# Background
Builders of small packing and assembly machines need a rack-and-pinion linear actuator with a 25 W brake motor, to push, pull and lift. They service their machines under contract and pay for the repairs, so a fitter must be able to change a failed motor on its own. Their cabinets hold a contactor and a changeover switch, but no drive electronics.

# Goals
- Lift 30 kg through 400 mm at 45 mm/s on 60 Hz. A lower speed on 50 Hz is accepted.
- Start under that load with the mains 10% low.
- Hold the load without power, and stop within 10 mm of switching off while lowering it.
- Run for 30 minutes at a time.
- Keep what sticks out beyond the stroke short. Machine space is scarce.
- Let brake wear be corrected on the machine.
- Factory cost: 130 euros at 5,000 a year.

# Constraints
- Supply: 220/230 V single phase, 50 or 60 Hz, with a protective earth.
- Size square to the travel, along the motor: 250 mm at most. Mass: 5 kg at most.
- Mounting: a flat plate with four M8 bolts in a rectangle of 98 x 30 mm, and a 40 mm hole in its middle.
- Load: an M8 screw at either end of the moving member. The machine guides side loads, and its limit switches end the travel.
- Motor face, common to the builders' other geared motors: 80 mm square, four M5 screws on a 94 mm circle, pilot 73 mm across and 2 mm high.
- Indoors, 0 to 40 °C, IP20.
- The maker builds small motors and gearheads. It has general machining, gear cutting, presswork, winding, heat treatment and finishing, and buys castings, forgings, mouldings, sintered parts, springs and standard parts from regular suppliers.

---

## What 30 kg asks of 25 W
Payload and a 1 kg rack weigh 31 × 9.81 = 304 N. At 45 mm/s that is 14 W, so about half of the motor's power may be lost on the way.

A rack pinion of 17 teeth, module 1.25, moves the rack 66.8 mm a turn. At 1450 r/min on 60 Hz, a 36:1 reduction gives 1450 / 60 / 36 × 66.8 = 44.8 mm/s. On 50 Hz, at 1200 r/min, it is 37 mm/s.

With an estimated 66% efficiency to the rack, 0.17 N m on 60 Hz gives 0.17 × 36 × 0.66 / 0.0106 = 380 N. On 50 Hz, 0.205 N m gives about 450 N, which is my strength case.

## Which way the motor points, and other forks

| Choice | Taken | Alternative, and why it loses |
|---|---|---|
| Motor direction | Square to the rack, parallel-shaft gears | Motor beside the rack, with a 36:1 worm: at about 50% efficiency, 0.17 × 36 × 0.5 / 0.0106 = 288 N, under the load |
| Reduction | 4 × 3 × 3 | 6 × 6: a 72-tooth final wheel of module 1 is 73 mm over its tips; the case is 71.4 mm wide inside |
| Rack section | Round, in two plain bushes | Square, on rollers: more parts to buy and align, against a 130 euro aim |
| Rack length | 441.5 mm | 483 mm would take wide fittings at both ends for the full stroke, but sticks out 41.5 mm more. Wide end stops on the rack would have to stand 483 mm apart at either length and undo this gain, so the stops belong on the machine |
| Brake position | On the rotor: 304 × 0.0106 / 36 = 0.09 N m | On the output shaft: 3.2 N m, a far larger brake |
| Castings | Aluminium | Iron: the three large ones hold roughly a quarter of a litre, so over 1 kg more, which breaks the 5 kg limit |

The stack is motor with brake 130 mm, reduction case 40 mm and rack housing 53.5 mm: 223.5 mm in all.

## A round rack that must not turn or run out
The rack is 19.92 mm across and slides in two bronze bushes, each 31 mm long. The pinion's teeth keep it from turning. Tooth gaps run its whole length, so it can be fed in from one side.

A tooth is 13.8 mm wide and 3.05 mm thick at its root. With 450 N at its tip, 2.77 mm out, the stress is 450 × 2.77 × 6 / (13.8 × 3.05²) = 58 MPa. Even doubled for the notch at the root, that is under a third of the 400 MPa or so that 42CrMo4 tempered to 30 HRC bears in fatigue. So the teeth need no further quench for bending, which could bow the bar. The pressure on their flanks, 9.5 mm wide at the pitch line, must still be worked out before release.

At either end of the stroke the rack still overlaps its bush by 10 mm. The teeth push it away with 450 × tan 20° = 164 N, and their offset tilts it with about 100 N more. All of that on the last 10 mm, where spanner flats leave a width of 17 mm at one end, is 264 / (17 × 10) = 1.6 MPa.

The rear bush's flange reaches 20.5 mm from the middle of the bolt pattern, past the edge of the plate's 40 mm hole. I therefore sink it 0.5 mm below the mounting face.

## Gears that stay shut when the motor comes off
The first stage is helical for quiet running; the other two are spur. The two intermediate shafts run in sintered bushes, which cost less than ball bearings. The output shaft has ball bearings on both sides of the rack pinion, because it takes the rack's full tooth force.

The lower output bearing sits in the wall between gears and rack. Splitting the castings there lets both rooms be cored from an open side. Two dowels and two M3 screws join the halves, and a bearing plate closes the gears. Four M5 × 60 screws then pass through motor flange and reduction case, and engage the housing by 10.8 mm. Taking them out frees the motor and leaves the gears closed.

Oil that bleeds from the grease meets a collar in the motor's front shield, 0.15 mm clear of the shaft. A lip seal would drag on a motor with little starting torque to spare.

## A motor for a cabinet with two switches
A four-pole capacitor induction motor with two equal windings reverses through a changeover switch. A brushless motor would need electronics, and a brushed one has brushes to replace. The 2.2 µF capacitor goes in the cabinet.

The cage is cast in the housings' alloy, so its 26 bars are sized for that alloy's higher resistance. I estimate 0.18 N m at standstill. On 220 V mains, 10% low, that leaves 0.18 × 0.81 × 36 × 0.66 / 0.0106 = 326 N against 304 N. A winding for 230 V would leave only 299 N there, with (198 / 230)² in place of 0.81, so I wind the motor for 220 V. It takes 220 / 230 of the turns in wire of 230 / 220 the cross-section, so the copper weighs the same, and the capacitor grows by (230 / 220)², from 2 to 2.2 µF. On 230 V, torque and losses rise by about 9%. The rack's teeth then see 64 MPa instead of 58, which they carry, but the heat must be tested on 230 V.

## Stopping and holding
Three springs press a sliding armature on a lined hub with 38 N. At a friction of 0.3 and a mean radius of 18 mm, this gives 38 × 0.3 × 0.018 = 0.21 N m, over twice the need. A coil releases the brake whenever the motor is powered. An M5 lock nut at the shaft's tail sets the gap to 0.2 mm, and again once it has worn to 0.3 mm.

## Making 5,000 a year

| Pieces | Material | Process, and what it asks |
|---|---|---|
| Rack housing, reduction case, motor case, front shield, bearing plate | Aluminium A380 | Die-cast, seats machined; draft and even walls |
| Rack | 42CrMo4, tempered bar | Sawn, teeth cut, ground |
| Shafts and wheels | 16MnCr5 | Turned, hobbed, carburised, ground; reliefs beside the shafts' bearing seats |
| Rack bushes | Sintered bronze | Pressed, sintered, fine-turned |
| Stator and rotor sheets | Electrical steel M400-50A | Stamped, 64 of each |
| Rotor cage | Aluminium A380 | Die-cast through the skewed stack |
| Brake yoke; hub | S235; 11SMnPb30 | Turned |
| Armature; brake cover | DC01 | Blanked and ground; deep-drawn |
| Brake springs | Spring steel | Coiled |
| Top name plate; two labels | Aluminium 1050-H14; PET | Blanked and painted; die-cut |

Ball bearings, cluster bushes, dowels, screws, winding wire, brake coil, lining, rectifier, thermal protector and current relay are bought. At this volume die-casting tools replace most of the machining, which the cost aim needs.

## Leads
Three motor leads and two brake leads leave through rubber grommets. Lacing to the end turns holds the first, a cable tie the second. No lead moves with the rack. An M4 screw takes the earth wire.

## Assembly and service
1. Press the bushes into the housing, fit the output shaft and its wheel in the case, and join the two.
2. Add the intermediate shafts, grease and bearing plate, then feed in the rack.
3. Build the stator, rotor and shield into the motor case, then fit the brake, set its gap and close the cover.
4. Twist the motor's helical pinion into mesh and tighten the four long screws.

Two screws free the brake cover. The hub's set screws are then slackened and the gap nut turned, with the actuator still on the machine. A lifted load must be propped first, as for a motor change, because nothing else holds it.

## Check against the brief
- **30 kg at 45 mm/s:** speed to be tested, an estimated 44.8 mm/s at 0.17 N m and a little more at this load, which needs 0.14 N m; force to be tested, 380 N estimated.
- **400 mm stroke:** met only with a fitting no wider than 18 mm over its first 25 mm. A wide face on one end leaves 379 mm, on both 358 mm. On the mounting side, a fitting wider than 30 mm must stay clear of the machine's plate as well, which costs the plate's thickness. The builders haven't yet agreed to such fittings; if they can't use them, the rack must be 483 mm long.
- **Start on low mains:** to be tested; on 220 V mains the motor's estimated margin is 7%, 326 against 304 N, and the brake must still release with its gap worn. Friction at rest may take more than the 66% allows. If start or speed falls short, the motor needs a longer stack and a new winding.
- **Hold without power:** met by calculation, 0.21 against 0.09 N m.
- **Stop within 10 mm:** to be tested; 9 mm estimated. The brake's delay decides it; if that is too long, the coil must be cut on its DC side too.
- **30 minutes, 0 to 40 °C, IP20:** to be tested, the heat on 230 V.
- **Length beyond the stroke:** met with narrow fittings, 41.5 mm of rack with the end stops on the machine; wide ones on the rack would make it 483 − 400 = 83 mm. A 25 mm stand-off for a wide load makes it 66.5 mm, and one at each end 91.5 mm.
- **Brake wear, separate motor change:** met; the gap nut can follow 0.9 mm of wear, just before the hub would reach the guide pins, and four screws free the motor.
- **Height and mass:** met, 223.5 of 250 mm and 4.3 of 5 kg.
- **Supply and earth, mounting, M8 ends, motor face:** the supply waits for the heat test on 230 V. The rest is met: M4 earth screw, 8.5 mm holes at 98 × 30 mm, M8 threads 15 mm deep, and an 80 mm face with four M5 screws on a 94 mm circle and a pilot of 73 × 2 mm.
- **130 euros:** not costed; the current relay counts towards it.

Two hazards stay open at least until the builders agree to fit the stops and the relay: the missing end stop and the protector's trip. The others are trade-offs that I accept:
- There is no end stop, and an overrun of 9 mm nearly uses up the last guidance. Limit switches must trip that much early. If one fails, the rack runs out of mesh and drops its load. The machine needs a positive stop for the load at each end, just past the stroke, whose blow on the gears must be worked out before release. Until that is done and the builders agree to fit the stops, cover against a failed switch is missed.
- At the end with the spanner flats, the last 10 mm guide only on the rack's round sides.
- The rack has no wiper, so dust reaches the bushes.
- The thermal protector cuts the motor but not the brake coil, so by itself a trip lets the load fall. The builders' cabinets have nothing against that, so each actuator comes with a current relay, set to 0.1 A, and its wiring diagram. The relay's coil lies in the motor's black lead. One contact holds the contactor in, so a trip drops it. The other feeds the brake, so a start on a tripped motor doesn't release the load. A lifting machine must not run without this relay.
- The rotor is neither skimmed nor balanced.

The model doesn't yet have the capacitor and the current relay, which go in the cabinet, or the machine's end stops.

design.py (build123d, millimetres) builds the pieces and their assembly, and ends with product, the parts list, where each made piece names the folder of its shop programs. Its other words: bodies: what moves as one, the first standing still; joins: how the copies of a body hold; joints: a tree, each at 0 in the pose drawn; after: joints that move first; flexible: thin and springy; stops: copies that meet at the end of a range; couples: gears, screws, belts and cables; springs: their two ends; cables: drawn only; order: each copy with the way it comes from, and how far; show: about six seconds of the product at work; stands: false if it is held, hung or bolted down; mounted: what a wall, door or bench holds; in_place: wound, tied or threaded where it sits; yearly: how many are made in a year; spec: the ratings, loads, sizes and flows of such a product; drives: what moves each axis; tools: tool points with their payload; tolerances: datums, sizes and fits that matter, by piece. Part 1 of 3:

FILE: design.py
"""Rack-and-pinion linear head, 80 mm frame, 45 mm/s, on a 25 W reversible motor with a power-off brake.

Z is the motor's axis, X the rack's. 
Pieces of motor and reduction have their origin on the face where the two units meet, unless they say otherwise."""
from functools import cache
from math import acos, atan2, cos, degrees, hypot, pi, radians, sin, tan
from typing import NamedTuple

from build123d import *


# ---------------------------------------------------------------- frame
FRAME = 80
FRAME_R = 6.5
BOLT_CIRCLE = 94
BOLT_HOLE = 5.5
PILOT_D = 73
PILOT_H = 2
CORNERS = (45, 135, 225, 315)
MOTOR_L = 130
CASE_H = 40
HOUSING_H = 53.5
HOUSING_Z = MOTOR_L + CASE_H
STOCK = 0.5  # on the machined faces of die castings
CAST_FILLET = 0.8
LEAD_IN = 0.4
SEAM_CHAMFER = 0.5
PITCHES = {3: 0.5, 4: 0.7, 5: 0.8, 8: 1.25}  # ISO coarse threads


# ---------------------------------------------------------------- gearing: 4 x 3 x 3, then the rack pinion
class Gear(NamedTuple):
    module: float
    teeth: int
    shift: float
    helix: float = 0

    @property
    def pitch_r(self):
        return self.module * self.teeth / cos(radians(self.helix)) / 2

    @property
    def tip_r(self):
        return self.pitch_r + self.module * (1 + self.shift)

    @property
    def root_r(self):
        return self.pitch_r - self.module * (1.25 - self.shift)

    @property
    def twist(self):
        """Degrees that a tooth turns in one millimetre of face."""
        return degrees(tan(radians(self.helix)) / self.pitch_r)


PRESSURE_ANGLE = 20
BACKLASH = 0.08  # times the module, on each gear
MOTOR_PINION, FIRST_WHEEL = Gear(0.6, 11, 0.4, 20), Gear(0.6, 44, -0.4, -20)
SECOND_PINION, SECOND_WHEEL = Gear(0.8, 13, 0.4), Gear(0.8, 39, -0.4)
THIRD_PINION, FINAL_WHEEL = Gear(1, 12, 0.4), Gear(1, 36, -0.4)
RACK_PINION = Gear(1.25, 17, 0.5)
OUTPUT_OFFSET = 15
OUTPUT_AT = (0, -OUTPUT_OFFSET)
FIRST_AT = (0, MOTOR_PINION.pitch_r + FIRST_WHEEL.pitch_r)
SECOND_CENTRES = SECOND_PINION.pitch_r + SECOND_WHEEL.pitch_r
THIRD_CENTRES = THIRD_PINION.pitch_r + FINAL_WHEEL.pitch_r
TRAIN_SPAN = FIRST_AT[1] + OUTPUT_OFFSET
SECOND_ANGLE = acos((THIRD_CENTRES**2 + TRAIN_SPAN**2 - SECOND_CENTRES**2) / (2 * THIRD_CENTRES * TRAIN_SPAN))
SECOND_AT = (THIRD_CENTRES * sin(SECOND_ANGLE), THIRD_CENTRES * cos(SECOND_ANGLE) - OUTPUT_OFFSET)
CLUSTERS_AT = (FIRST_AT, SECOND_AT)
FIRST_Z, FIRST_W = 7.8, 6  # lower face and width of each wheel
SECOND_Z, SECOND_W = 14.8, 7
FINAL_Z, FINAL_W = 22.8, 8.5
FINAL_HUB_D, FINAL_L, FINAL_BORE = 20, 12, 12
WHEEL_BORE, WHEEL_PRESS = 8, 0.03
JOURNAL_D, JOURNAL_L = 5.96, 6  # runs in a 6 mm sintered bush
RELIEF_W, RELIEF_DEPTH = 0.9, 0.2  # grinding reliefs
CLUSTER_PLAY = 0.4
KEY_B, KEY_L, KEY_SHAFT_DEPTH, KEY_HUB_DEPTH = 4, 10, 2.5, 1.8  # DIN 6885 A 4 x 4 x 10

# ---------------------------------------------------------------- bought bearings: bore, outside, width, rim of the inner ring
MOTOR_BEARING = (10, 30, 9, 16.4)  # 6200
LOWER_BEARING = (15, 28, 7, 19.2)  # 6902
UPPER_BEARING = (10, 22, 6, 13.8)  # 6900
MOTOR_WAVE = (29.6, 24.7, 0.4, 1.5)  # wave washers: outside, inside, strip, working height
OUTPUT_WAVE = (21.6, 17.8, 0.3, 1.2)
BUSH_BORE, BUSH_OD, BUSH_L, BUSH_FLANGE_D, BUSH_FLANGE_T = 6, 10, 6, 14, 2
THRUST_D, THRUST_T = 12, 0.5

# ---------------------------------------------------------------- rack
RACK_D = 20
RACK_PLAY = 0.08  # half of it is left once the bushes are pressed in
RACK_L = 441.5  # its end teeth are no thicker than the others, so that it feeds into mesh
RACK_GAPS = 112
RACK_PITCH = pi * RACK_PINION.module
RACK_PITCH_LINE = RACK_D / 2 - RACK_PINION.module
RACK_Y = RACK_PINION.pitch_r + RACK_PINION.shift * RACK_PINION.module + RACK_PITCH_LINE - OUTPUT_OFFSET
RACK_Z = 28  # above the housing's base
RACK_X = -47.5
STROKE = 400
RACK_CHAMFER = 1
FLATS_AF, FLATS_L = 17, 10  # for a 17 mm spanner
END_THREAD, END_THREAD_L, END_DRILL_L, END_SINK_D = 8, 15, 20, 10  # M8 for the load
GUIDE_OD, GUIDE_PRESS, GUIDE_L = 26, 0.05, 31
GUIDE_NOSE_D, GUIDE_NOSE_L = 22, 2.5  # tapered, to reach in beside the pinion's tips
GUIDE_FLANGE_D, GUIDE_FLANGE_T = 31, 3
GUIDE_SEAT_X, GUIDE_SPOT_D = 38.7, 31.6
GUIDE_SINK = 0.5  # the rear bush's flange lies this far under the mounting face

# ---------------------------------------------------------------- rack housing, from its base
HOUSING_DRAFT = 1.5
HOUSING_WALL = 3.5
HOUSING_TOP = 4.2
EAR_Z = 2.5
EAR_SPAN, EAR_FACE_X, EAR_T, EAR_PAD_Y = 118, -41, 12.4, 39
PAD_DRAFT, EAR_BEVEL, CORNER_R = 0.8, 1.5, 2.3
REAR_SEAT_X = EAR_FACE_X + GUIDE_SINK + GUIDE_FLANGE_T
EAR_HOLE, EAR_HOLES_Y, EAR_HOLES_Z = 8.5, 98, 30  # for M8 bolts
EAR_POCKET = ((38.3, 7), (42, 7), (42, 21), (54, 21), (54, 35), (42, 35), (42, 49), (32, 49), (32, 21), (38.3, 21))  # cores an ear out from behind
EAR_POCKET_X = -33  # its floor
EAR_STEP, EAR_STEP_X = ((35.5, 7), (40.5, 7), (40.5, 25), (35.5, 25)), -39  # a step in its mouth, so that the pad's bevel leaves no knife edge
LUG_H = 10
RECESS_A, RECESS_B = 28, 33  # corners of the recess over each front screw
LABEL_SEAT_D, LABEL_SEAT_DEPTH = 72, 1.2
EDGE_R = 0.8
ROOM_A, ROOM_B, ROOM_C, ROOM_D = 24.8, 31.5, 28.5, 31  # corners of the room inside
RIB_X, RIB_T, RIB_Z = 16, 3, 11  # cross ribs that carry the bushes' inner ends
PAD_X, PAD_W = 33, 32  # pads behind the bushes' flanges
POST_Y, POST_D, POST_DRAFT = 27.5, 6.2, 1.2
CASE_SCREWS_AT = ((RIB_X, POST_Y), (-RIB_X, POST_Y))  # clear of the final wheel
DOWEL_Y = 29  # their cast posts stand clear of the case's bearing boss
CASE_DOWELS_AT = ((RIB_X, -DOWEL_Y), (-RIB_X, -DOWEL_Y))  # beside the output shaft
PIN_D, PIN_L, PIN_PRESS, PIN_SLIP, CASE_DOWEL_IN = 3, 10, 0.025, 0.03, 7  # ISO 8734 dowels
M5_TAP, M3_TAP = (5, 13, 17), (3, 9, 11)  # thread, its length and the drilled depth
M3_CLEAR = 3.4
M5_WASHER = (5.3, 10, 1)  # ISO 7089
UPPER_BEARING_Z, UPPER_BOSS_D, UPPER_WEB_W = 42, 28, 9
UPPER_SEAT_Z = UPPER_BEARING_Z + UPPER_BEARING[2] + OUTPUT_WAVE[3]
RACK_PINION_W = 18

# ---------------------------------------------------------------- reduction case and bearing plate
CASE_DRAFT, CASE_INNER_DRAFT = 0.75, 1.5
CASE_WALL, CASE_TOP = 4.3, 3
REBATE_L, REBATE_H, REBATE_DEPTH = 39, 1.2, 2
COLUMN_D, COLUMN_CORE = 11.4, 5.6
PLATE_Z, PLATE_T = 5, 2.5  # the plate's inner face
PLATE_PLAY = 0.03
PLATE_SCREWS_AT = ((22, -22), (-22, -22), (-22, 22))
PLATE_DOWEL_AT = (23, 23)
PLATE_POST_D, PLATE_WEB_T = 6.6, 2.5
PLATE_RING_D, PLATE_RING_T, PLATE_BOSS_D, PLATE_BOSS_H, PLATE_OPENING = 53, 2.2, 15, 3.5, 11
PLATE_DRIP = 22  # the opening flares by this angle, so that oil drips off outside the shield's collar
PLATE_SINK_D = 6.72  # ISO 10642 M3
BUSH_BOSS_D, BUSH_SEAT_Z, BUSH_SPOT_D = 16, 34.6, 15
OUTPUT_BOSS_D, OUTPUT_BOSS_H, OUTPUT_LIP_T, OUTPUT_LIP_D = 34, 3, 2, 24
LOWER_BEARING_Z, LOWER_BEARING_PRESS = 35, 0.02
REGISTER_PAD_W = 29  # pads on the walls, in which the register is bored
CLUSTER_FOOT = PLATE_Z + BUSH_FLANGE_T + THRUST_T
CLUSTER_HEAD = BUSH_SEAT_Z - BUSH_FLANGE_T - THRUST_T - CLUSTER_PLAY

# ---------------------------------------------------------------- motor
FLANGE_T, FLANGE_DRAFT, FLANGE_BLEND = 7, 1.5, 1
BODY_D, BODY_DRAFT = 79.4, 0.55  # 79 across, drafted from the flange
BODY_L = 83
COVER_H, COVER_D, COVER_T, COVER_R = 52.6, 77.2, 0.8, 2.6
SEAM_GAP = 0.4  # the cover seats on its two posts
SEAM_Z = COVER_H + SEAM_GAP - MOTOR_L
COVER_PLAY = 0.4
SPIGOT_D = COVER_D - 2 * COVER_T - COVER_PLAY
REAR_WALL, REAR_BOSS_D, REAR_HOLE_D, SCREW_BOSS_D, SCREW_BOSS_H = 3, 36, 24, 7, 4.5
BORE_DRAFT = 1.1
REAR_BEARING_Z = REAR_WALL - BODY_L
SHIELD_D, SHIELD_PRESS, SHIELD_DEPTH, SHIELD_SINK, SHIELD_SLIP = 75, 0.08, 6, 0.2, 0.01
SHIELD_DISH_D, SHIELD_WEB_Z, SHIELD_WEB_T, SHIELD_BOSS_L = 67, -2, 3, 15
# Gap seal, with no drag on the rotor: the shaft's shoulder flings oil over the collar into the dish, which traps 5 cm3 of it.
SHIELD_HOLE_D, COLLAR_D, COLLAR_H = 10.3, 12.6, 1.5
FRONT_SEAT_Z = -4
FRONT_BEARING_Z = FRONT_SEAT_Z - MOTOR_WAVE[3] - MOTOR_BEARING[2]
STATOR_D, STATOR_PRESS, STATOR_BORE, STATOR_LEAD_D = 73, 0.09, 42, 73.8
SHEET_T, SHEETS, STACK_Z = 0.5, 64, -56
STACK_L = SHEET_T * SHEETS
SLOTS, SLOT_OPENING, SLOT_NECK_R, SLOT_INNER_R, SLOT_OUTER_R, TOOTH_W, SLOT_R = 16, 2.2, 21.8, 22.6, 31, 4.4, 2
WELD_NOTCH_D = 3
OUTER_TURNS, INNER_TURNS = (27.8, 33.6, 8.5), (22.6, 27.2, 12)  # end turns: inner and outer radius, height
PROTECTOR, PROTECTOR_ANGLE = (15, 5.6, 3.6), 65
AIR_GAP = 0.3
# Bars and rings are sized for the die-casting alloy (7.9e-8 ohm m, hot): 0.20 milliohm a bar with its share of the rings, for 0.205 N m at 1200 rpm.
BARS, BAR_INNER_R, BAR_OUTER_R, ROTOR_TOOTH_W, BAR_CORNERS = 26, 12, 20.2, 1.8, (0.4, 1)
SKEW = 20  # over the stack, nearly a stator slot: it cancels the ninth harmonic and its dip in the torque
BAR_SHRINK = 0.03  # off each face of its slot
END_RING_OD, END_RING_ID, END_RING_H = 41, 23, 7
ROTOR_BORE, ROTOR_PRESS, ROTOR_SHOULDER_D, KNURL_L = 14, 0.02, 17, 20  # the core is pressed cold over a straight knurl, up to the shoulder
PINION_TIP_Z, PINION_L = 13.5, 6
NECK_D, NECK_L = 5.8, 7.5  # lets the hob run out
TAIL_D, TAIL_Z, TAIL_FLAT, TAIL_FLAT_L = 8, -118, 0.6, 8
STUD_D, STUD_L, STUD_RELIEF_D, STUD_RELIEF_W = 5, 9.5, 3.8, 2  # M5 for the brake's gap nut
TAIL_END_Z = TAIL_Z - STUD_L
LEAD_ANGLE, MOTOR_LEADS_Z, BRAKE_LEADS_Z = 112.5, -14.5, 37.5
MOTOR_GROMMET, BRAKE_GROMMET = (9, 3, 6, 12.5, 1.5), (8, 1, 5, 12, 1.8)  # hole, wall, bore, rim, lip
MOTOR_LEAD_D, BRAKE_LEAD_D, COIL_WIRE_D = 2.4, 1.8, 1.2  # AWG 20, 22 and 26
TIE_W, TIE_T, TIE_HEAD = 2.5, 1, (3.5, 4.5, 4)  # cable tie behind the brake's grommet
EARTH_ANGLE, EARTH_Z, EARTH_SPOT_R, EARTH_SPOT_D, EARTH_BOSS_R = 146, -71, 38.7, 10, 31.5
COVER_SCREW_R, COVER_SCREW_ANGLES, COVER_SCREW_L = 32, (-5, 175), 8
COVER_POST_AF, COVER_POST_L, COVER_POST_STUD, COVER_POST_TAP = 5.5, 45, 6, 8
DIMPLE_D, DIMPLE_DEPTH, DIMPLE_HOLE = 6.2, 1.2, 3.7

# ---------------------------------------------------------------- brake, from the back of its yoke
YOKE_D, YOKE_L, YOKE_BORE, YOKE_SPIGOT_H = 56, 20, 10, 2
COIL_ID, COIL_OD, COIL_DEPTH = 29, 43, 15
RESIDUAL_GAP = 0.35  # the inner pole is set back, so that the field dies quickly when the power is cut, and remanence can't hold the armature
YOKE_SCREW_R, YOKE_SCREW_ANGLES, YOKE_SCREW_L = 24.8, (90, 210, 330), 25
POLE_R, SPRING_ANGLES, PIN_ANGLES = 10, (30, 150, 270), (90, 210, 330)
SPRING_POCKET_D, SPRING_POCKET_L, PIN_IN = 5.5, 10, 6  # the armature finds its pins before it meets the springs
SPRING_D, SPRING_WIRE, SPRING_COILS, SPRING_FREE = 5, 0.7, 8, 13.5  # three of them press with 38 N, which holds 0.21 N m
COIL_LEAD_ANGLE, COIL_LEAD_Z, LEAD_SLOT_W = 15, -13, 5  # the slot is open to the pole face, and takes the leads as the coil goes in
SLEEVE = (3, 4.9, 7)  # bore, outside, length; on the coil's leads
BRAKE_GAP = 0.2  # set, and set again once worn to 0.3, by the gap nut, which carries the springs' thrust on the hub; the set screws carry the torque
ARMATURE_T, ARMATURE_NOTCH_D, ARMATURE_PIN_HOLE = 1.8, 7, 3.3  # thin enough to saturate once it is pulled in, so that it lets go soon
LINING_OD, LINING_ID, LINING_T = 42, 30, 3
DISC_T, HUB_D, HUB_L, SET_SCREW_Z, SET_SCREW_ANGLES = 3, 20, 11, -7, (0, 90)
RECTIFIER, RECTIFIER_ANGLE = (6.8, 18, 15), 60
YOKE_Z = MOTOR_L - BODY_L
ARMATURE_Z = YOKE_Z - YOKE_L - BRAKE_GAP - ARMATURE_T
HUB_Z = ARMATURE_Z - LINING_T
SPRING_L = SPRING_POCKET_L + BRAKE_GAP

# ---------------------------------------------------------------- name plates, left blank
TOP_PLATE_D, TOP_PLATE_T = 71, 0.3
FILM_T, LABEL_R = 0.2, 1
SIDE_LABEL, SIDE_LABEL_Z = (45, 21), 21
MOTOR_LABEL, MOTOR_LABEL_Z = (66, 47), -41.5

BASE = (Align.CENTER, Align.CENTER, Align.MIN)
TOP = (Align.CENTER, Align.CENTER, Align.MAX)
FLIP = Rot(180, 0, 0)


def slope(angle):
    return tan(radians(angle))


def polar(r, angle):
    return r * cos(radians(angle)), r * sin(radians(angle))


def radial(r, angle, z):
    """A place on a cylinder, with its z pointing outward."""
    return Rot(0, 0, angle) * Pos(r, 0, z) * Rot(0, 90, 0)


def body_r(z):
    return BODY_D / 2 + (z + FLANGE_T) * slope(BODY_DRAFT)


BOLTS_AT = [polar(BOLT_CIRCLE / 2, a) for a in CORNERS]
REAR_TAPS_AT = [polar(YOKE_SCREW_R, a) for a in YOKE_SCREW_ANGLES] + [polar(COVER_SCREW_R, a) for a in (*COVER_SCREW_ANGLES, RECTIFIER_ANGLE)]
EAR_HOLES_AT = [(side * EAR_HOLES_Y / 2, RACK_Z + way * EAR_HOLES_Z / 2) for side in (-1, 1) for way in (-1, 1)]
GUIDE_SEATS = [Pos(0, RACK_Y) * radial(r, a, RACK_Z) for r, a in ((GUIDE_SEAT_X, 0), (-REAR_SEAT_X, 180))]
SLOT_ANGLES = [(k + 0.5) * 360 / SLOTS for k in range(SLOTS)]


# ================================================================ shared features
def half_section(*points):
    """A section of (radius, height) points, to revolve about Z."""
    with BuildSketch(Plane.XZ) as section:
        Polygon(*points, align=None)
    return section.sketch


def cone(d, z0, z1, draft):
    """A round boss or core, d across at z0, that narrows by its draft toward z1 (widens, if the draft is negative)."""
    with BuildPart() as boss:
        revolve(half_section((0, z0), (d / 2, z0), (d / 2 - abs(z1 - z0) * slope(draft), z1), (0, z1)), Axis.Z)
    return boss.part


def rounded_core(core, end):
    """A core with the edge of its upper (-1) or lower (0) end rounded."""
    return core.solid().fillet(CAST_FILLET, core.edges().group_by(Axis.Z)[end])


def seat(d, depth, lead_in=LEAD_IN):
    """A bore that goes down from z = 0, with its lead-in."""
    with BuildPart() as bore:
        revolve(half_section((0, 0), (d / 2 + lead_in, 0), (d / 2, -lead_in), (d / 2, -depth), (0, -depth)), Axis.Z)
    return bore.part


def tapped(d, length, drilled):
    """A blind tapped hole that goes down from z = 0."""
    with BuildPart() as hole:
        Cylinder(d / 2, length, align=TOP)
        Cylinder(round(d - PITCHES[d], 1) / 2, drilled, align=TOP)
    return hole.part


def shaft_outline(start, steps, edge=LEAD_IN):
    """Outline of a stepped shaft, (diameter, upper end) for each step, with all outer corners chamfered."""
    points, low = [], start
    for k, (d, high) in enumerate(steps):
        r = d / 2
        below = min(edge, r - (steps[k - 1][0] / 2 if k else 0))
        above = min(edge, r - (steps[k + 1][0] / 2 if k + 1 < len(steps) else 0))
        points += [(r - below, low), (r, low + below)] if below > 0 else [(r, low)]
        points += [(r, high - above), (r - above, high)] if above > 0 else [(r, high)]
        low = high
    return [p for p, q in zip(points, [None] + points) if q is None or hypot(p[0] - q[0], p[1] - q[1]) > 1e-6]


def shaft(start, steps, reliefs):
    """A turned shaft; reliefs are (seat diameter, shoulder, the way to the seat)."""
    with BuildPart() as blank:
        revolve(half_section((0, start), *shaft_outline(start, steps), (0, steps[-1][1])), Axis.Z)
        for d, z, way in reliefs:
            floor, far = d / 2 - RELIEF_DEPTH, z + way * RELIEF_W
            revolve(half_section((floor, z), (d, z), (d, far), (floor, far)), Axis.Z, mode=Mode.SUBTRACT)
    return blank.part


def tooth_spaces(gear, z0, z1):
    """What the hob takes away between z0 and z1. At z0 a tooth points along +X."""
    pressure = atan2(slope(PRESSURE_ANGLE), cos(radians(gear.helix)))
    base_r = gear.pitch_r * cos(pressure)
    thick = (pi / 2 + 2 * gear.shift * slope(PRESSURE_ANGLE) - BACKLASH) / gear.teeth
    involute = lambda a: tan(a) - a
    half = lambda r: degrees(thick + involute(pressure) - involute(acos(min(base_r / r, 1))))
    step, blend = 360 / gear.teeth, 0.25 * gear.module
    foot, over = gear.root_r + blend, gear.tip_r + 0.05
    flank = (foot, (foot + over) / 2, over)
    with BuildSketch(Plane.XY.offset(z0)) as spaces:
        Circle(gear.tip_r + 1)
        with BuildLine():
            for a in (k * step for k in range(gear.teeth)):
                run = half(foot) + degrees(0.7 * blend / gear.root_r)
                ThreePointArc(*(polar(r, a - half(r)) for r in flank))
                Line(polar(over, a - half(over)), polar(over, a + half(over)))
                ThreePointArc(*(polar(r, a + half(r)) for r in flank))
                Polyline(polar(foot, a + half(foot)), polar(gear.root_r, a + run), polar(gear.root_r, a + step - run), polar(foot, a + step - half(foot)))
        make_face(mode=Mode.SUBTRACT)
    if gear.helix:
        return Solid.extrude_linear_with_rotation(spaces.sketch.face(), (0, 0, z0), (0, 0, z1 - z0), gear.twist * (z1 - z0))
    return Solid.extrude(spaces.sketch.face(), (0, 0, z1 - z0))


# ================================================================ rack and its bushes
RACK_GAP_XS = [(k - (RACK_GAPS - 1) / 2) * RACK_PITCH for k in range(RACK_GAPS)]


@cache
def make_rack():
    """Origin in the middle of its axis; the teeth look toward -Y."""
    m, r = RACK_PINION.module, (RACK_D - RACK_PLAY) / 2
    width = lambda y: (RACK_PITCH + BACKLASH * m) / 4 + (y - RACK_PITCH_LINE) * slope(PRESSURE_ANGLE)
    root, clear = RACK_PITCH_LINE - 1.25 * m, RACK_D / 2
    with BuildPart() as rack:
        Cylinder(r, RACK_L, rotation=(0, 90, 0))
        chamfer(rack.edges().filter_by(GeomType.CIRCLE), RACK_CHAMFER)
        with BuildSketch():
            with Locations(*[(x, 0) for x in RACK_GAP_XS]):
                Polygon((-width(clear), -clear), (width(clear), -clear), (width(root), -root), (-width(root), -root), align=None)
        extrude(amount=RACK_D / 2, both=True, mode=Mode.SUBTRACT)
        with Locations(*[(RACK_L / 2 - FLATS_L / 2, 0, side * (FLATS_AF + RACK_D) / 2) for side in (-1, 1)]):
            Box(FLATS_L, RACK_D, RACK_D, mode=Mode.SUBTRACT)
        with Locations(radial(RACK_L / 2, 0, 0), radial(RACK_L / 2, 180, 0)):
            add(tapped(END_THREAD, END_THREAD_L, END_DRILL_L), mode=Mode.SUBTRACT)
            Cone(END_THREAD / 2, END_SINK_D / 2, (END_SINK_D - END_THREAD) / 2, align=TOP, mode=Mode.SUBTRACT)
    return rack.part


@cache
def make_rack_bush():
    """Origin under the flange."""
    bore, body, rim, end = RACK_D / 2, (GUIDE_OD + GUIDE_PRESS) / 2, GUIDE_FLANGE_D / 2, GUIDE_FLANGE_T - GUIDE_L
    with BuildPart() as bush:
        revolve(half_section((bore, end), (GUIDE_NOSE_D / 2, end), (body, end + GUIDE_NOSE_L), (body, 0), (rim, 0), (rim, GUIDE_FLANGE_T), (bore, GUIDE_FLANGE_T)), Axis.Z)
        ends = bush.edges().filter_by(GeomType.CIRCLE).group_by(Axis.Z)
        chamfer(ends[0].sort_by(SortBy.RADIUS)[:1] + ends[-1], LEAD_IN)
    return bush.part


# ================================================================ rack housing
HOUSING_CEILING = HOUSING_H - HOUSING_TOP


def housing_room():
    """The room that the core forms: open below, with cross ribs, posts, pads and the bearing boss hanging into it."""
    half, low = FRAME / 2 - HOUSING_WALL, -STOCK
    side = [(half, ROOM_A), (ROOM_B, ROOM_A), (ROOM_A, ROOM_B), (ROOM_A, half), (-ROOM_C, half), (-ROOM_C, ROOM_D), (-ROOM_D, ROOM_C), (-half, ROOM_C)]
    with BuildPart() as room:
        with BuildSketch(Plane.XY.offset(low)) as mouth:
            Polygon(*side, *[(x, -y) for x, y in reversed(side)], align=None)
            fillet([v for v in mouth.vertices() if half in (round(abs(v.X), 3), round(abs(v.Y), 3))], 2.2)
        extrude(amount=HOUSING_CEILING - low, taper=HOUSING_DRAFT)
        with BuildSketch(Plane.XY.offset(low)):
            for x, y in CASE_SCREWS_AT + CASE_DOWELS_AT:  # posts, joined to the wall
                SlotCenterPoint((x, 1.3 * y), (x, y), POST_D)
        extrude(amount=HOUSING_H, taper=-POST_DRAFT, mode=Mode.SUBTRACT)
        with BuildSketch(Plane.XY.offset(RIB_Z)):
            with Locations((RIB_X, -OUTPUT_OFFSET), (-RIB_X, -OUTPUT_OFFSET)):
                Rectangle(RIB_T, POST_Y + OUTPUT_OFFSET, align=(Align.CENTER, Align.MIN))
        extrude(amount=HOUSING_H - RIB_Z, taper=-HOUSING_DRAFT, mode=Mode.SUBTRACT)
        with BuildSketch(Plane.XY.offset(RIB_Z)):
            with Locations((FRAME / 2, RACK_Y), (-FRAME / 2, RACK_Y)):
                RectangleRounded(FRAME - 2 * PAD_X, PAD_W, 1)
        extrude(amount=HOUSING_H - RIB_Z, taper=-HOUSING_DRAFT, mode=Mode.SUBTRACT)
        with BuildSketch(Plane.XY.offset(UPPER_BEARING_Z - STOCK)):
            with Locations(OUTPUT_AT):
                Circle(UPPER_BOSS_D / 2)
                Rectangle(2 * RIB_X, UPPER_WEB_W, align=(Align.CENTER, Align.MIN))  # ties the boss to both ribs
        extrude(amount=HOUSING_H - UPPER_BEARING_Z, taper=-3.5, mode=Mode.SUBTRACT)
        fillet(room.edges().group_by(Axis.Z)[-1], 0.5)
        with Locations(OUTPUT_AT):
            add(rounded_core(cone(UPPER_BEARING[1] - 0.5, UPPER_BEARING_Z - STOCK, UPPER_SEAT_Z - STOCK, 3.7), -1))
    return room.part


def ear_pockets():
    """What the slide forms in the mounting face."""
    root = EAR_POCKET_X - EAR_T - 2
    with BuildPart() as pockets:
        for outline, x in ((EAR_POCKET, EAR_POCKET_X), (EAR_STEP, EAR_STEP_X)):
            with BuildSketch(Plane.YZ.offset(x)) as floor:
                Polygon(*outline, align=None)
                fillet(floor.vertices(), 1.5)
            core = extrude(amount=x - root, dir=(-1, 0, 0), taper=-3.5, mode=Mode.PRIVATE)
            add(core.solid().fillet(CAST_FILLET, core.edges().group_by(Axis.X)[-1]))
        mirror(about=Plane.XZ)
    return pockets.part


def screw_leads():
    """Cored leads for the motor's screws; those in the ears' roots go deeper."""
    return [Pos(x, y) * cone(4, -STOCK, LUG_H + (1.5 if x < 0 else -1.5), 3) for x, y in BOLTS_AT]


def housing_foot():
    with BuildPart() as foot:
        with BuildSketch(Plane.XY.offset(EAR_Z)) as plan:
            RectangleRounded(FRAME, FRAME, FRAME_R)
        extrude(amount=LUG_H - EAR_Z, taper=HOUSING_DRAFT)
        fillet(foot.edges().group_by(Axis.Z)[-1], EDGE_R)
        extrude(plan.sketch, amount=-EAR_Z - STOCK)
    return foot.part


@cache
def housing_casting():
    half, rise = FRAME / 2, HOUSING_H - EAR_Z
    ear_inner, ear_back = EAR_FACE_X + EAR_T, EAR_FACE_X - 4
    front = [(half, RECESS_A), (RECESS_B, RECESS_A), (RECESS_A, RECESS_B), (RECESS_A, half), (ear_inner, half)]
    ear = [(ear_inner, EAR_SPAN / 2), (ear_back, EAR_SPAN / 2), (ear_back, EAR_PAD_Y + 1), (-half, EAR_PAD_Y - 2)]
    with BuildPart() as casting:
        # walls with the two corner recesses and the two ears
        with BuildSketch(Plane.XY.offset(EAR_Z)) as plan:
            Polygon(*front, *ear, *[(x, -y) for x, y in reversed(front + ear)], align=None)
            fillet([v for v in plan.vertices() if v.X > 0 and max(v.X, abs(v.Y)) < half - 1], EDGE_R)
            fillet([v for v in plan.vertices() if v.X > ear_inner - 1 and max(v.X, abs(v.Y)) > half - 1], CORNER_R)
        extrude(amount=rise, taper=HOUSING_DRAFT)
        split(bisect_by=Plane((EAR_FACE_X - STOCK / 2, 0, HOUSING_H), z_dir=(1, 0, -slope(PAD_DRAFT))))
        fillet([e for e in casting.edges().group_by(Axis.Z)[-1] if e.center().X > ear_inner - 2], EDGE_R)
        with BuildSketch(Plane.YZ):  # bevels on the ears' upper corners
            tip = EAR_SPAN / 2 - rise * slope(HOUSING_DRAFT)
            Polygon((tip - EAR_BEVEL, HOUSING_H), (tip + EAR_BEVEL, HOUSING_H - 2 * EAR_BEVEL), (tip + EAR_BEVEL, HOUSING_H), align=None)
            mirror(about=Plane.YZ)
        extrude(amount=FRAME, both=True, mode=Mode.SUBTRACT)
        # square foot, whose corners are the lugs under the recesses
        add(housing_foot())
        add(cone(LABEL_SEAT_D, HOUSING_H, HOUSING_H - LABEL_SEAT_DEPTH, 15), mode=Mode.SUBTRACT)
        add(housing_room(), mode=Mode.SUBTRACT)
        add(ear_pockets(), mode=Mode.SUBTRACT)
        add(screw_leads(), mode=Mode.SUBTRACT)
    return casting.part


@cache
def make_rack_housing():
    """Origin in the middle of its base."""
    with BuildPart() as housing:
        add(housing_casting())
        split(bisect_by=Plane.XY)
        chamfer(housing.faces().sort_by(Axis.Z)[0].outer_wire().edges(), SEAM_CHAMFER)
        split(bisect_by=Plane.YZ.offset(EAR_FACE_X))
        with BuildSketch(Plane.YZ):
            with Locations((RACK_Y, RACK_Z)):
                Circle(GUIDE_OD / 2)
            with Locations(*EAR_HOLES_AT):
                Circle(EAR_HOLE / 2)
        extrude(amount=FRAME, both=True, mode=Mode.SUBTRACT)
        with BuildSketch(Plane.YZ):  # bevels on the ears' lower corners
            tip = EAR_SPAN / 2
            Polygon((tip - EAR_BEVEL, EAR_Z), (tip, EAR_Z), (tip, EAR_Z + EAR_BEVEL), align=None)
            mirror(about=Plane.YZ)
        extrude(amount=FRAME, both=True, mode=Mode.SUBTRACT)
        with Locations(*GUIDE_SEATS):
            Cylinder(GUIDE_SPOT_D / 2, GUIDE_FLANGE_T, align=BASE, mode=Mode.SUBTRACT)
            add(seat(GUIDE_OD, 1), mode=Mode.SUBTRACT)
        with Locations(Pos(*OUTPUT_AT, UPPER_BEARING_Z - STOCK) * FLIP):
            add(seat(UPPER_BEARING[1], UPPER_SEAT_Z - UPPER_BEARING_Z + STOCK), mode=Mode.SUBTRACT)
        with Locations(*[Pos(x, y) * FLIP for x, y in BOLTS_AT]):
            add(tapped(*M5_TAP), mode=Mode.SUBTRACT)
        with Locations(*[Pos(*at) * FLIP for at in CASE_SCREWS_AT]):
            add(tapped(*M3_TAP), mode=Mode.SUBTRACT)
        with Locations(*[Pos(*at) * FLIP for at in CASE_DOWELS_AT]):
            add(seat(PIN_D - PIN_PRESS, CASE_DOWEL_IN + 1, 0.3), mode=Mode.SUBTRACT)
            Cylinder(PIN_D / 2 - 0.1, CASE_DOWEL_IN + 2, align=TOP, mode=Mode.SUBTRACT)
    return housing.part


# ================================================================ reduction case
CASE_CEILING = CASE_H - CASE_TOP
OUTPUT_LIP_Z = LOWER_BEARING_Z - OUTPUT_LIP_T


def case_room():
    """The gear chamber: corner columns, webs to the plate's posts, and the bosses under its ceiling."""
    inner, low = FRAME - 2 * CASE_WALL, -STOCK
    with BuildPart() as room:
        with BuildSketch(Plane.XY.offset(low)):
            Rectangle(inner, inner)
            with PolarLocations(inner / 2, 4):
                Rectangle(10, REGISTER_PAD_W, mode=Mode.SUBTRACT)
            Circle(PILOT_D / 2 - STOCK)
            with Locations(*[polar(BOLT_CIRCLE / 2 + COLUMN_D / 2, a) for a in CORNERS]):
                RectangleRounded(COLUMN_D * (1 + 2**-0.5), COLUMN_D * (1 + 2**-0.5), COLUMN_D / 2, mode=Mode.SUBTRACT)
        extrude(amount=CASE_CEILING - low, taper=CASE_INNER_DRAFT)
        for x, y in (*PLATE_SCREWS_AT, PLATE_DOWEL_AT):
            with BuildSketch(Plane.XY.offset(PLATE_Z - STOCK)):
                with Locations((x, y)):
                    Circle(PLATE_POST_D / 2)
                    Rectangle(BOLT_CIRCLE / 2 - hypot(x, y), PLATE_WEB_T, rotation=degrees(atan2(y, x)), align=(Align.MIN, Align.CENTER))
            extrude(amount=CASE_H - PLATE_Z, taper=-POST_DRAFT, mode=Mode.SUBTRACT)
        with Locations(*CLUSTERS_AT):
            add(cone(BUSH_BOSS_D, BUSH_SEAT_Z - STOCK, CASE_H, -6), mode=Mode.SUBTRACT)
        with Locations(OUTPUT_AT):
            add(cone(OUTPUT_BOSS_D, OUTPUT_LIP_Z, CASE_H, -5), mode=Mode.SUBTRACT)
        fillet(room.faces().sort_by(Axis.Z)[-1].outer_wire().edges(), CAST_FILLET)
    return room.part


@cache
def case_casting():
    top, waist = CASE_H + STOCK, CASE_H / 2
    with BuildPart() as casting:
        with BuildSketch(Plane.XY.offset(-STOCK)):
            RectangleRounded(FRAME, FRAME, FRAME_R)
        extrude(amount=top + STOCK, taper=CASE_DRAFT)
        # the edge is set down between the corner pads
        with BuildSketch(Plane.XY.offset(CASE_H - REBATE_H)):
            with PolarLocations(FRAME / 2, 4):
                RectangleRounded(2 * REBATE_DEPTH + 1, REBATE_L, 1)
        extrude(amount=2 * REBATE_H, taper=-8, mode=Mode.SUBTRACT)
        with Locations(OUTPUT_AT):
            add(cone(OUTPUT_BOSS_D, CASE_H, CASE_H + OUTPUT_BOSS_H, 3))
        add(case_room(), mode=Mode.SUBTRACT)
        # cored holes
        with Locations(*BOLTS_AT):
            add(cone(COLUMN_CORE, waist, top, -2.1), mode=Mode.SUBTRACT)
            add(cone(COLUMN_CORE, waist, -STOCK, -2.1), mode=Mode.SUBTRACT)
        with Locations(OUTPUT_AT):
            add(cone(LOWER_BEARING[1] - 0.5, CASE_H + OUTPUT_BOSS_H, LOWER_BEARING_Z + STOCK, 3.6), mode=Mode.SUBTRACT)
            add(cone(OUTPUT_LIP_D, LOWER_BEARING_Z + STOCK, OUTPUT_LIP_Z, -6), mode=Mode.SUBTRACT)
    return casting.part


@cache
def make_reduction_case():
    with BuildPart() as case:
        add(case_casting())
        split(bisect_by=Plane.XY)
        chamfer(case.faces().sort_by(Axis.Z)[0].outer_wire().edges(), SEAM_CHAMFER)
        with BuildSketch(Plane.XY.offset(CASE_H)):
            Rectangle(2 * FRAME, 2 * FRAME)
            with Locations(OUTPUT_AT):
                Circle(OUTPUT_BOSS_D / 2, mode=Mode.SUBTRACT)
        extrude(amount=OUTPUT_BOSS_H, mode=Mode.SUBTRACT)
        # register for the motor's pilot and the bearing plate
        with Locations(FLIP):
            add(seat(PILOT_D, PLATE_Z), mode=Mode.SUBTRACT)
        with Locations(Pos(*OUTPUT_AT, CASE_H + OUTPUT_BOSS_H)):
            add(seat(LOWER_BEARING[1] - LOWER_BEARING_PRESS, CASE_H + OUTPUT_BOSS_H - LOWER_BEARING_Z), mode=Mode.SUBTRACT)
        with Locations(*[Pos(*at, BUSH_SEAT_Z) * FLIP for at in CLUSTERS_AT]):
            add(seat(BUSH_OD, CASE_H), mode=Mode.SUBTRACT)
            Cylinder(BUSH_SPOT_D / 2, 3, align=BASE, mode=Mode.SUBTRACT)
        with Locations(*[Pos(*at, PLATE_Z) * FLIP for at in PLATE_SCREWS_AT]):
            add(tapped(*M3_TAP), mode=Mode.SUBTRACT)
        with Locations(Pos(*PLATE_DOWEL_AT, PLATE_Z) * FLIP):
            add(seat(PIN_D - PIN_PRESS, PIN_L - PLATE_T + 1, 0.3), mode=Mode.SUBTRACT)
            Cylinder(PIN_D / 2 - 0.1, PIN_L - PLATE_T + 2, align=TOP, mode=Mode.SUBTRACT)
        with Locations(*[(*at, CASE_H) for at in CASE_SCREWS_AT]):
            Hole(M3_CLEAR / 2, CASE_TOP + 1)
        with Locations(*[(*at, CASE_H) for at in CASE_DOWELS_AT]):
            add(seat(PIN_D + PIN_SLIP, CASE_TOP + 1, 0.3), mode=Mode.SUBTRACT)
    return case.part


PLATE_BACK = PLATE_Z - PLATE_T
PLATE_BORE_DEPTH = BUSH_L - BUSH_FLANGE_T + 0.3


@cache
def plate_casting():
    low = PLATE_BACK - PLATE_BOSS_H
    with BuildPart() as casting:
        add(cone(PILOT_D + 2 * STOCK, PLATE_Z + STOCK, PLATE_BACK, 3))
        add(cone(PLATE_RING_D, low, PLATE_BACK, -5))
        fillet(casting.edges().filter_by_position(Axis.Z, PLATE_BACK, PLATE_BACK).sort_by(SortBy.RADIUS)[0], CAST_FILLET)
        with BuildSketch(Plane.XY.offset(low)) as hollow:
            Circle(PLATE_RING_D / 2 - PLATE_RING_T)
            for x, y in CLUSTERS_AT:  # the bushes' bosses run out to the ring
                SlotCenterPoint((2 * x, 2 * y), (x, y), PLATE_BOSS_D, mode=Mode.SUBTRACT)
            fillet([v for v in hollow.vertices() if v.Y > -5 and abs(v.Y) > 0.1 and hypot(v.X, v.Y) > PLATE_RING_D / 2 - PLATE_RING_T - 0.01], 1.5)
        add(rounded_core(extrude(amount=PLATE_BOSS_H, taper=5, mode=Mode.PRIVATE), -1), mode=Mode.SUBTRACT)
        with Locations(*CLUSTERS_AT):
            add(rounded_core(cone(BUSH_OD - 0.6, PLATE_Z + STOCK, PLATE_Z - PLATE_BORE_DEPTH + STOCK, 5), 0), mode=Mode.SUBTRACT)
        add(cone(PLATE_OPENING, PLATE_Z + STOCK, PLATE_BACK, -PLATE_DRIP), mode=Mode.SUBTRACT)
    return casting.part


@cache
def make_bearing_plate():
    with BuildPart() as plate:
        add(plate_casting())
        with Locations((0, 0, PLATE_Z)):
            Cylinder((PILOT_D - PLATE_PLAY) / 2, 2 * PLATE_Z, align=TOP, mode=Mode.INTERSECT)
        chamfer(plate.faces().sort_by(Axis.Z)[-1].outer_wire().edges(), LEAD_IN)
        with Locations(*[(*at, PLATE_Z) for at in CLUSTERS_AT]):
            add(seat(BUSH_OD, PLATE_BORE_DEPTH), mode=Mode.SUBTRACT)
        with Locations((*PLATE_DOWEL_AT, PLATE_Z)):
            add(seat(PIN_D + PIN_SLIP, PLATE_T, 0.3), mode=Mode.SUBTRACT)
        with Locations(*[Pos(*at, PLATE_BACK) * FLIP for at in PLATE_SCREWS_AT]):
            CounterSinkHole(M3_CLEAR / 2, PLATE_SINK_D / 2, PLATE_T + 1, 90)
    return plate.part


# ================================================================ shafts and wheels
WHEEL_SEAT_D = WHEEL_BORE + WHEEL_PRESS
PLAIN_D = WHEEL_BORE - 0.3
CLUSTER_START = CLUSTER_FOOT - JOURNAL_L
SECOND_PINION_Z = (FIRST_Z + FIRST_W, SECOND_Z + SECOND_W + 0.7)
THIRD_PINION_Z = (SECOND_Z + SECOND_W, CLUSTER_HEAD)
FIRST_STEPS = [(JOURNAL_D, CLUSTER_FOOT), (WHEEL_SEAT_D, SECOND_PINION_Z[0]), (2 * SECOND_PINION.tip_r, SECOND_PINION_Z[1]),
               (WHEEL_BORE, CLUSTER_HEAD), (JOURNAL_D, CLUSTER_HEAD + JOURNAL_L)]
SECOND_STEPS = [(JOURNAL_D, CLUSTER_FOOT), (PLAIN_D, SECOND_Z), (WHEEL_SEAT_D, THIRD_PINION_Z[0]),
                (2 * THIRD_PINION.tip_r, CLUSTER_HEAD), (JOURNAL_D, CLUSTER_HEAD + JOURNAL_L)]
JOURNAL_RELIEFS = [(JOURNAL_D, CLUSTER_FOOT, -1), (JOURNAL_D, CLUSTER_HEAD, 1)]
FIRST_RELIEFS = [*JOURNAL_RELIEFS, (WHEEL_SEAT_D, SECOND_PINION_Z[0], -1)]
SECOND_RELIEFS = [*JOURNAL_RELIEFS, (WHEEL_SEAT_D, THIRD_PINION_Z[0], -1)]

RACK_PINION_Z = (CASE_H + RACK_Z - RACK_PINION_W / 2, CASE_H + RACK_Z + RACK_PINION_W / 2)
LOWER_SHOULDER, UPPER_SHOULDER = LOWER_BEARING_Z + LOWER_BEARING[2], CASE_H + UPPER_BEARING_Z
OUTPUT_STEPS = [(FINAL_BORE + WHEEL_PRESS, FINAL_Z + FINAL_L), (LOWER_BEARING[0], LOWER_SHOULDER), (18, RACK_PINION_Z[0]),
                (2 * RACK_PINION.tip_r, RACK_PINION_Z[1]), (13, UPPER_SHOULDER), (UPPER_BEARING[0], UPPER_SHOULDER + UPPER_BEARING[2])]
OUTPUT_RELIEFS = [(FINAL_BORE + WHEEL_PRESS, FINAL_Z + FINAL_L, -1), (LOWER_BEARING[0], LOWER_SHOULDER, -1), (UPPER_BEARING[0], UPPER_SHOULDER, 1)]
OUTPUT_START = FINAL_Z - 0.5
KEY_Z = FINAL_Z + KEY_L / 2 + 0.8

REAR_SHOULDER = REAR_BEARING_Z + MOTOR_BEARING[2]
MOTOR_PINION_Z = (PINION_TIP_Z - PINION_L, PINION_TIP_Z)
MOTOR_STEPS = [(STUD_D, TAIL_Z), (TAIL_D - 0.02, REAR_BEARING_Z - 0.5), (MOTOR_BEARING[0], REAR_SHOULDER), (ROTOR_SHOULDER_D, STACK_Z), (ROTOR_BORE + ROTOR_PRESS, STACK_Z + STACK_L + 1),
               (ROTOR_BORE - 0.3, FRONT_BEARING_Z), (MOTOR_BEARING[0], MOTOR_PINION_Z[0] - NECK_L), (NECK_D, MOTOR_PINION_Z[0]), (2 * MOTOR_PINION.tip_r, PINION_TIP_Z)]
MOTOR_RELIEFS = [(MOTOR_BEARING[0], REAR_SHOULDER, -1), (MOTOR_BEARING[0], FRONT_BEARING_Z, 1), (ROTOR_BORE + ROTOR_PRESS, STACK_Z, 1)]


@cache
def make_first_shaft():
    with BuildPart() as pinion:
        add(shaft(CLUSTER_START, FIRST_STEPS, FIRST_RELIEFS))
        add(tooth_spaces(SECOND_PINION, *SECOND_PINION_Z), mode=Mode.SUBTRACT)
    return pinion.part


@cache
def make_second_shaft():
    with BuildPart() as pinion:
        add(shaft(CLUSTER_START, SECOND_STEPS, SECOND_RELIEFS))
        add(tooth_spaces(THIRD_PINION, *THIRD_PINION_Z), mode=Mode.SUBTRACT)
    return pinion.part


@cache
def make_output_shaft():
    with BuildPart() as pinion:
        add(shaft(OUTPUT_START, OUTPUT_STEPS, OUTPUT_RELIEFS))
        add(tooth_spaces(RACK_PINION, *RACK_PINION_Z), mode=Mode.SUBTRACT)
        with BuildSketch(Plane.YZ.offset(FINAL_BORE / 2 - KEY_SHAFT_DEPTH)):
            with Locations((0, KEY_Z)):
                SlotOverall(KEY_L, KEY_B, rotation=90)
        extrude(amount=KEY_B, mode=Mode.SUBTRACT)
    return pinion.part

@cache
def make_motor_shaft():
    with BuildPart() as pinion:
        add(shaft(TAIL_END_Z, MOTOR_STEPS, MOTOR_RELIEFS))
        add(tooth_spaces(MOTOR_PINION, *MOTOR_PINION_Z), mode=Mode.SUBTRACT)
        with Locations((0, 0, TAIL_Z - STUD_RELIEF_W)):  # the thread's relief
            add(make_ring(STUD_RELIEF_D, TAIL_D, STUD_RELIEF_W), mode=Mode.SUBTRACT)
        # flats for the brake hub's set screws
        with Locations(*[radial(TAIL_D / 2 - TAIL_FLAT, a, TAIL_Z + TAIL_FLAT_L / 2) for a in SET_SCREW_ANGLES]):
            Box(TAIL_FLAT_L, TAIL_D, TAIL_D, align=BASE, mode=Mode.SUBTRACT)
    return pinion.part


def wheel(gear, steps, bore):
    """Origin in the middle of its lower face."""
    length = steps[-1][1]
    with BuildPart() as blank:
        revolve(half_section((bore / 2, LEAD_IN), (bore / 2 + LEAD_IN, 0), *shaft_outline(0, steps, 0.3), (bore / 2 + LEAD_IN, length), (bore / 2, length - LEAD_IN)), Axis.Z)
        add(tooth_spaces(gear, 0, steps[0][1]), mode=Mode.SUBTRACT)
    return blank.part


FIRST_WHEEL_STEPS = [(2 * FIRST_WHEEL.tip_r, FIRST_W)]
SECOND_WHEEL_STEPS = [(2 * SECOND_WHEEL.tip_r, SECOND_W)]
FINAL_WHEEL_STEPS = [(2 * FINAL_WHEEL.tip_r, FINAL_W), (FINAL_HUB_D, FINAL_L)]


@cache
def make_first_wheel():
    return wheel(FIRST_WHEEL, FIRST_WHEEL_STEPS, WHEEL_BORE)


@cache
def make_second_wheel():
    return wheel(SECOND_WHEEL, SECOND_WHEEL_STEPS, WHEEL_BORE)


@cache
def make_final_wheel():
    with BuildPart() as final:
        add(wheel(FINAL_WHEEL, FINAL_WHEEL_STEPS, FINAL_BORE))
        Box(FINAL_BORE / 2 + KEY_HUB_DEPTH, KEY_B, FINAL_L, align=(Align.MIN, Align.CENTER, Align.MIN), mode=Mode.SUBTRACT)
    return final.part


# ================================================================ motor case and front shield
MOTOR_MOUTH_D = STATOR_D - 0.5 + 2 * (STOCK - STACK_Z - STACK_L) * slope(BORE_DRAFT)


def motor_room():
    """The room that the core forms, with the bosses that stand on the rear wall."""
    floor, boss_top = REAR_BEARING_Z, REAR_BEARING_Z + SCREW_BOSS_H
    with BuildPart() as room:
        add(cone(MOTOR_MOUTH_D, STOCK, floor, BORE_DRAFT))
        add(cone(REAR_BOSS_D, REAR_SHOULDER, floor, -3.3), mode=Mode.SUBTRACT)
        with BuildSketch(Plane.XY.offset(boss_top)):
            with PolarLocations(YOKE_SCREW_R, len(YOKE_SCREW_ANGLES), YOKE_SCREW_ANGLES[0]):
                Circle(SCREW_BOSS_D / 2)
            for a in (*COVER_SCREW_ANGLES, RECTIFIER_ANGLE):  # these run out to the wall
                SlotCenterPoint(polar(STATOR_D / 2, a), polar(COVER_SCREW_R, a), SCREW_BOSS_D)
        extrude(amount=SCREW_BOSS_H, dir=(0, 0, -1), taper=-4.5, mode=Mode.SUBTRACT)
        with BuildSketch(Plane.XY.offset(EARTH_Z + 4)):
            with PolarLocations(EARTH_BOSS_R + 4, 1, EARTH_ANGLE):
                RectangleRounded(8, 8, 1.5)
        extrude(amount=EARTH_Z + 4 - floor, dir=(0, 0, -1), taper=-2.5, mode=Mode.SUBTRACT)
        fillet(room.edges().group_by(Axis.Z)[0], CAST_FILLET)
        add(rounded_core(cone(MOTOR_BEARING[1] - 0.5, REAR_SHOULDER, floor + STOCK, 3.3), 0))
        add(cone(REAR_HOLE_D - 0.6, floor + STOCK, -BODY_L - STOCK, 5))
    return room.part


@cache
def motor_casting():
    root = body_r(-FLANGE_T)
    with BuildPart() as casting:
        with BuildSketch(Plane.XY.offset(STOCK)):
            RectangleRounded(FRAME, FRAME, FRAME_R)
        outline = extrude(amount=FLANGE_T + STOCK + FLANGE_BLEND, dir=(0, 0, -1), taper=FLANGE_DRAFT, mode=Mode.PRIVATE)
        add(split(outline, Plane.XY.offset(-FLANGE_T), mode=Mode.PRIVATE))
        fillet(casting.edges().group_by(Axis.Z)[0], EDGE_R)
        with BuildSketch(Plane.XZ) as barrel:
            Polygon((0, -FLANGE_T + 2), (root + 2 * FLANGE_BLEND, -FLANGE_T + 2), (root + 2 * FLANGE_BLEND, -FLANGE_T), (root, -FLANGE_T), (body_r(SEAM_Z), SEAM_Z),
                    (SPIGOT_D / 2 + STOCK + 0.2, SEAM_Z), (SPIGOT_D / 2 + STOCK, -BODY_L - STOCK), (0, -BODY_L - STOCK), align=None)
            fillet(barrel.vertices().sort_by_distance((root, -FLANGE_T, 0))[0], FLANGE_BLEND)
        tube = revolve(barrel.sketch, Axis.Z, mode=Mode.PRIVATE)
        add(tube & outline)
        add(split(tube, Plane.XY.offset(-FLANGE_T - FLANGE_BLEND), Keep.BOTTOM, mode=Mode.PRIVATE))
        add(motor_room(), mode=Mode.SUBTRACT)
    return casting.part


MOTOR_BORE = [(SHIELD_D / 2 + LEAD_IN, 0), (SHIELD_D / 2, -LEAD_IN), (SHIELD_D / 2, -SHIELD_DEPTH), (STATOR_LEAD_D / 2, -SHIELD_DEPTH),
              (STATOR_LEAD_D / 2, STACK_Z + STACK_L + 1), (STATOR_D / 2, STACK_Z + STACK_L), (STATOR_D / 2, STACK_Z)]
MOTOR_SPIGOT = [(SPIGOT_D / 2 - 0.6, -BODY_L), (SPIGOT_D / 2, 0.6 - BODY_L), (SPIGOT_D / 2, SEAM_Z)]


@cache
def make_motor_case():
    rear = -BODY_L
    with BuildPart() as case:
        add(motor_casting())
        split(bisect_by=Plane.XY, keep=Keep.BOTTOM)
        chamfer(case.faces().sort_by(Axis.Z)[-1].outer_wire().edges(), SEAM_CHAMFER)
        revolve(half_section((0, 0), *MOTOR_BORE, (0, STACK_Z)), Axis.Z, mode=Mode.SUBTRACT)
        with Locations((0, 0, REAR_SHOULDER)):
            add(seat(MOTOR_BEARING[1], MOTOR_BEARING[2]), mode=Mode.SUBTRACT)
        # rear face, spigot for the cover, register for the brake
        revolve(half_section((0, rear), *MOTOR_SPIGOT, (FRAME, SEAM_Z), (FRAME, rear - 1), (0, rear - 1)), Axis.Z, mode=Mode.SUBTRACT)
        with Locations(Pos(0, 0, rear) * FLIP):
            add(seat(REAR_HOLE_D, REAR_WALL + 1), mode=Mode.SUBTRACT)
        with Locations(*BOLTS_AT):
            Hole(BOLT_HOLE / 2, FLANGE_T + 1)
        with Locations(*[Pos(*at, rear) * FLIP for at in REAR_TAPS_AT]):
            Hole(3 / 2, REAR_WALL + SCREW_BOSS_H)
        with Locations(radial(FRAME / 2, LEAD_ANGLE, MOTOR_LEADS_Z)):
            Hole(MOTOR_GROMMET[0] / 2, 6)
        with Locations(radial(EARTH_SPOT_R, EARTH_ANGLE, EARTH_Z)):
            Cylinder(EARTH_SPOT_D / 2, 2, align=BASE, mode=Mode.SUBTRACT)
            Hole(4 / 2, EARTH_SPOT_R - EARTH_BOSS_R + 1)
    return case.part


COLLAR_Z = SHIELD_WEB_Z + COLLAR_H
SHIELD_OUTSIDE = [((SHIELD_D + SHIELD_PRESS) / 2 - LEAD_IN, -SHIELD_DEPTH), ((SHIELD_D + SHIELD_PRESS) / 2, LEAD_IN - SHIELD_DEPTH), ((SHIELD_D + SHIELD_PRESS) / 2, -SHIELD_SINK),
                  (PILOT_D / 2 - 0.015, -SHIELD_SINK), (PILOT_D / 2 - 0.015, PILOT_H - LEAD_IN), (PILOT_D / 2 - 0.015 - LEAD_IN, PILOT_H)]


@cache
def shield_casting():
    rim, dish, web_back = SHIELD_D / 2 + STOCK, SHIELD_DISH_D / 2, SHIELD_WEB_Z - SHIELD_WEB_T
    pilot, bore, boss, hole = PILOT_D / 2 + STOCK, MOTOR_BEARING[1] / 2, REAR_BOSS_D / 2, SHIELD_HOLE_D / 2
    with BuildPart() as casting:
        with BuildSketch(Plane.XZ) as section:
            roots = dish_root, back_root, boss_root, seat_root = (dish - 0.4, SHIELD_WEB_Z), (dish - 0.5, web_back), (boss + 0.6, web_back), (bore - 0.8, FRONT_SEAT_Z - STOCK)
            collar = (hole - 0.2, COLLAR_Z), (COLLAR_D / 2, COLLAR_Z), (COLLAR_D / 2 + COLLAR_H, SHIELD_WEB_Z)
            Polygon(*collar, dish_root, (dish, PILOT_H + STOCK), (pilot, PILOT_H + STOCK), (pilot + 0.2, STOCK - SHIELD_SINK),
                    (rim, STOCK - SHIELD_SINK), (rim + 0.25, -SHIELD_DEPTH - STOCK), (dish, -SHIELD_DEPTH - STOCK), back_root, boss_root,
                    (boss, -SHIELD_BOSS_L), (bore - 0.25, -SHIELD_BOSS_L), seat_root, (hole - 0.55, FRONT_SEAT_Z - STOCK), align=None)
            fillet([section.vertices().sort_by_distance((*root, 0))[0] for root in roots], CAST_FILLET)
        revolve(axis=Axis.Z)
    return casting.part


@cache
def make_front_shield():
    with BuildPart() as shield:
        add(shield_casting())
        inside = SHIELD_DISH_D / 2 - 2
        revolve(half_section((inside, -SHIELD_DEPTH), *SHIELD_OUTSIDE, (inside, PILOT_H), (inside, PILOT_H + 1), (FRAME, PILOT_H + 1),
                             (FRAME, -SHIELD_DEPTH - 1), (inside, -SHIELD_DEPTH - 1)), Axis.Z, mode=Mode.SUBTRACT)
        with Locations(Pos(0, 0, -SHIELD_BOSS_L) * FLIP):
            add(seat(MOTOR_BEARING[1] + SHIELD_SLIP, SHIELD_BOSS_L + FRONT_SEAT_Z), mode=Mode.SUBTRACT)
        Hole(SHIELD_HOLE_D / 2)
    return shield.part


# ================================================================ stator and rotor
def slot_half_width(r, slots=SLOTS, tooth=TOOTH_W):
    return r * tan(pi / slots) - tooth / 2 / cos(pi / slots)


SLOT_SIDE = [(STATOR_BORE / 2 - 1, SLOT_OPENING / 2), (SLOT_NECK_R, SLOT_OPENING / 2), (SLOT_INNER_R, slot_half_width(SLOT_INNER_R)), (SLOT_OUTER_R, slot_half_width(SLOT_OUTER_R))]


def slot_section(side):
    with BuildSketch() as slot:
        Polygon(*[(x, -y) for x, y in side], *reversed(side), align=None)
        fillet(slot.vertices().group_by(Axis.X)[-1], SLOT_R)
    return slot.sketch


@cache
def make_stator_lamination():
    with BuildPart() as sheet:
        with BuildSketch():
            Circle((STATOR_D + STATOR_PRESS) / 2)
            Circle(STATOR_BORE / 2, mode=Mode.SUBTRACT)
            with PolarLocations(0, SLOTS, SLOT_ANGLES[0]):
                add(slot_section(SLOT_SIDE), mode=Mode.SUBTRACT)
            with PolarLocations(STATOR_D / 2, len(CORNERS), CORNERS[0]):
                Circle(WELD_NOTCH_D / 2, mode=Mode.SUBTRACT)
        extrude(amount=SHEET_T)
    return sheet.part
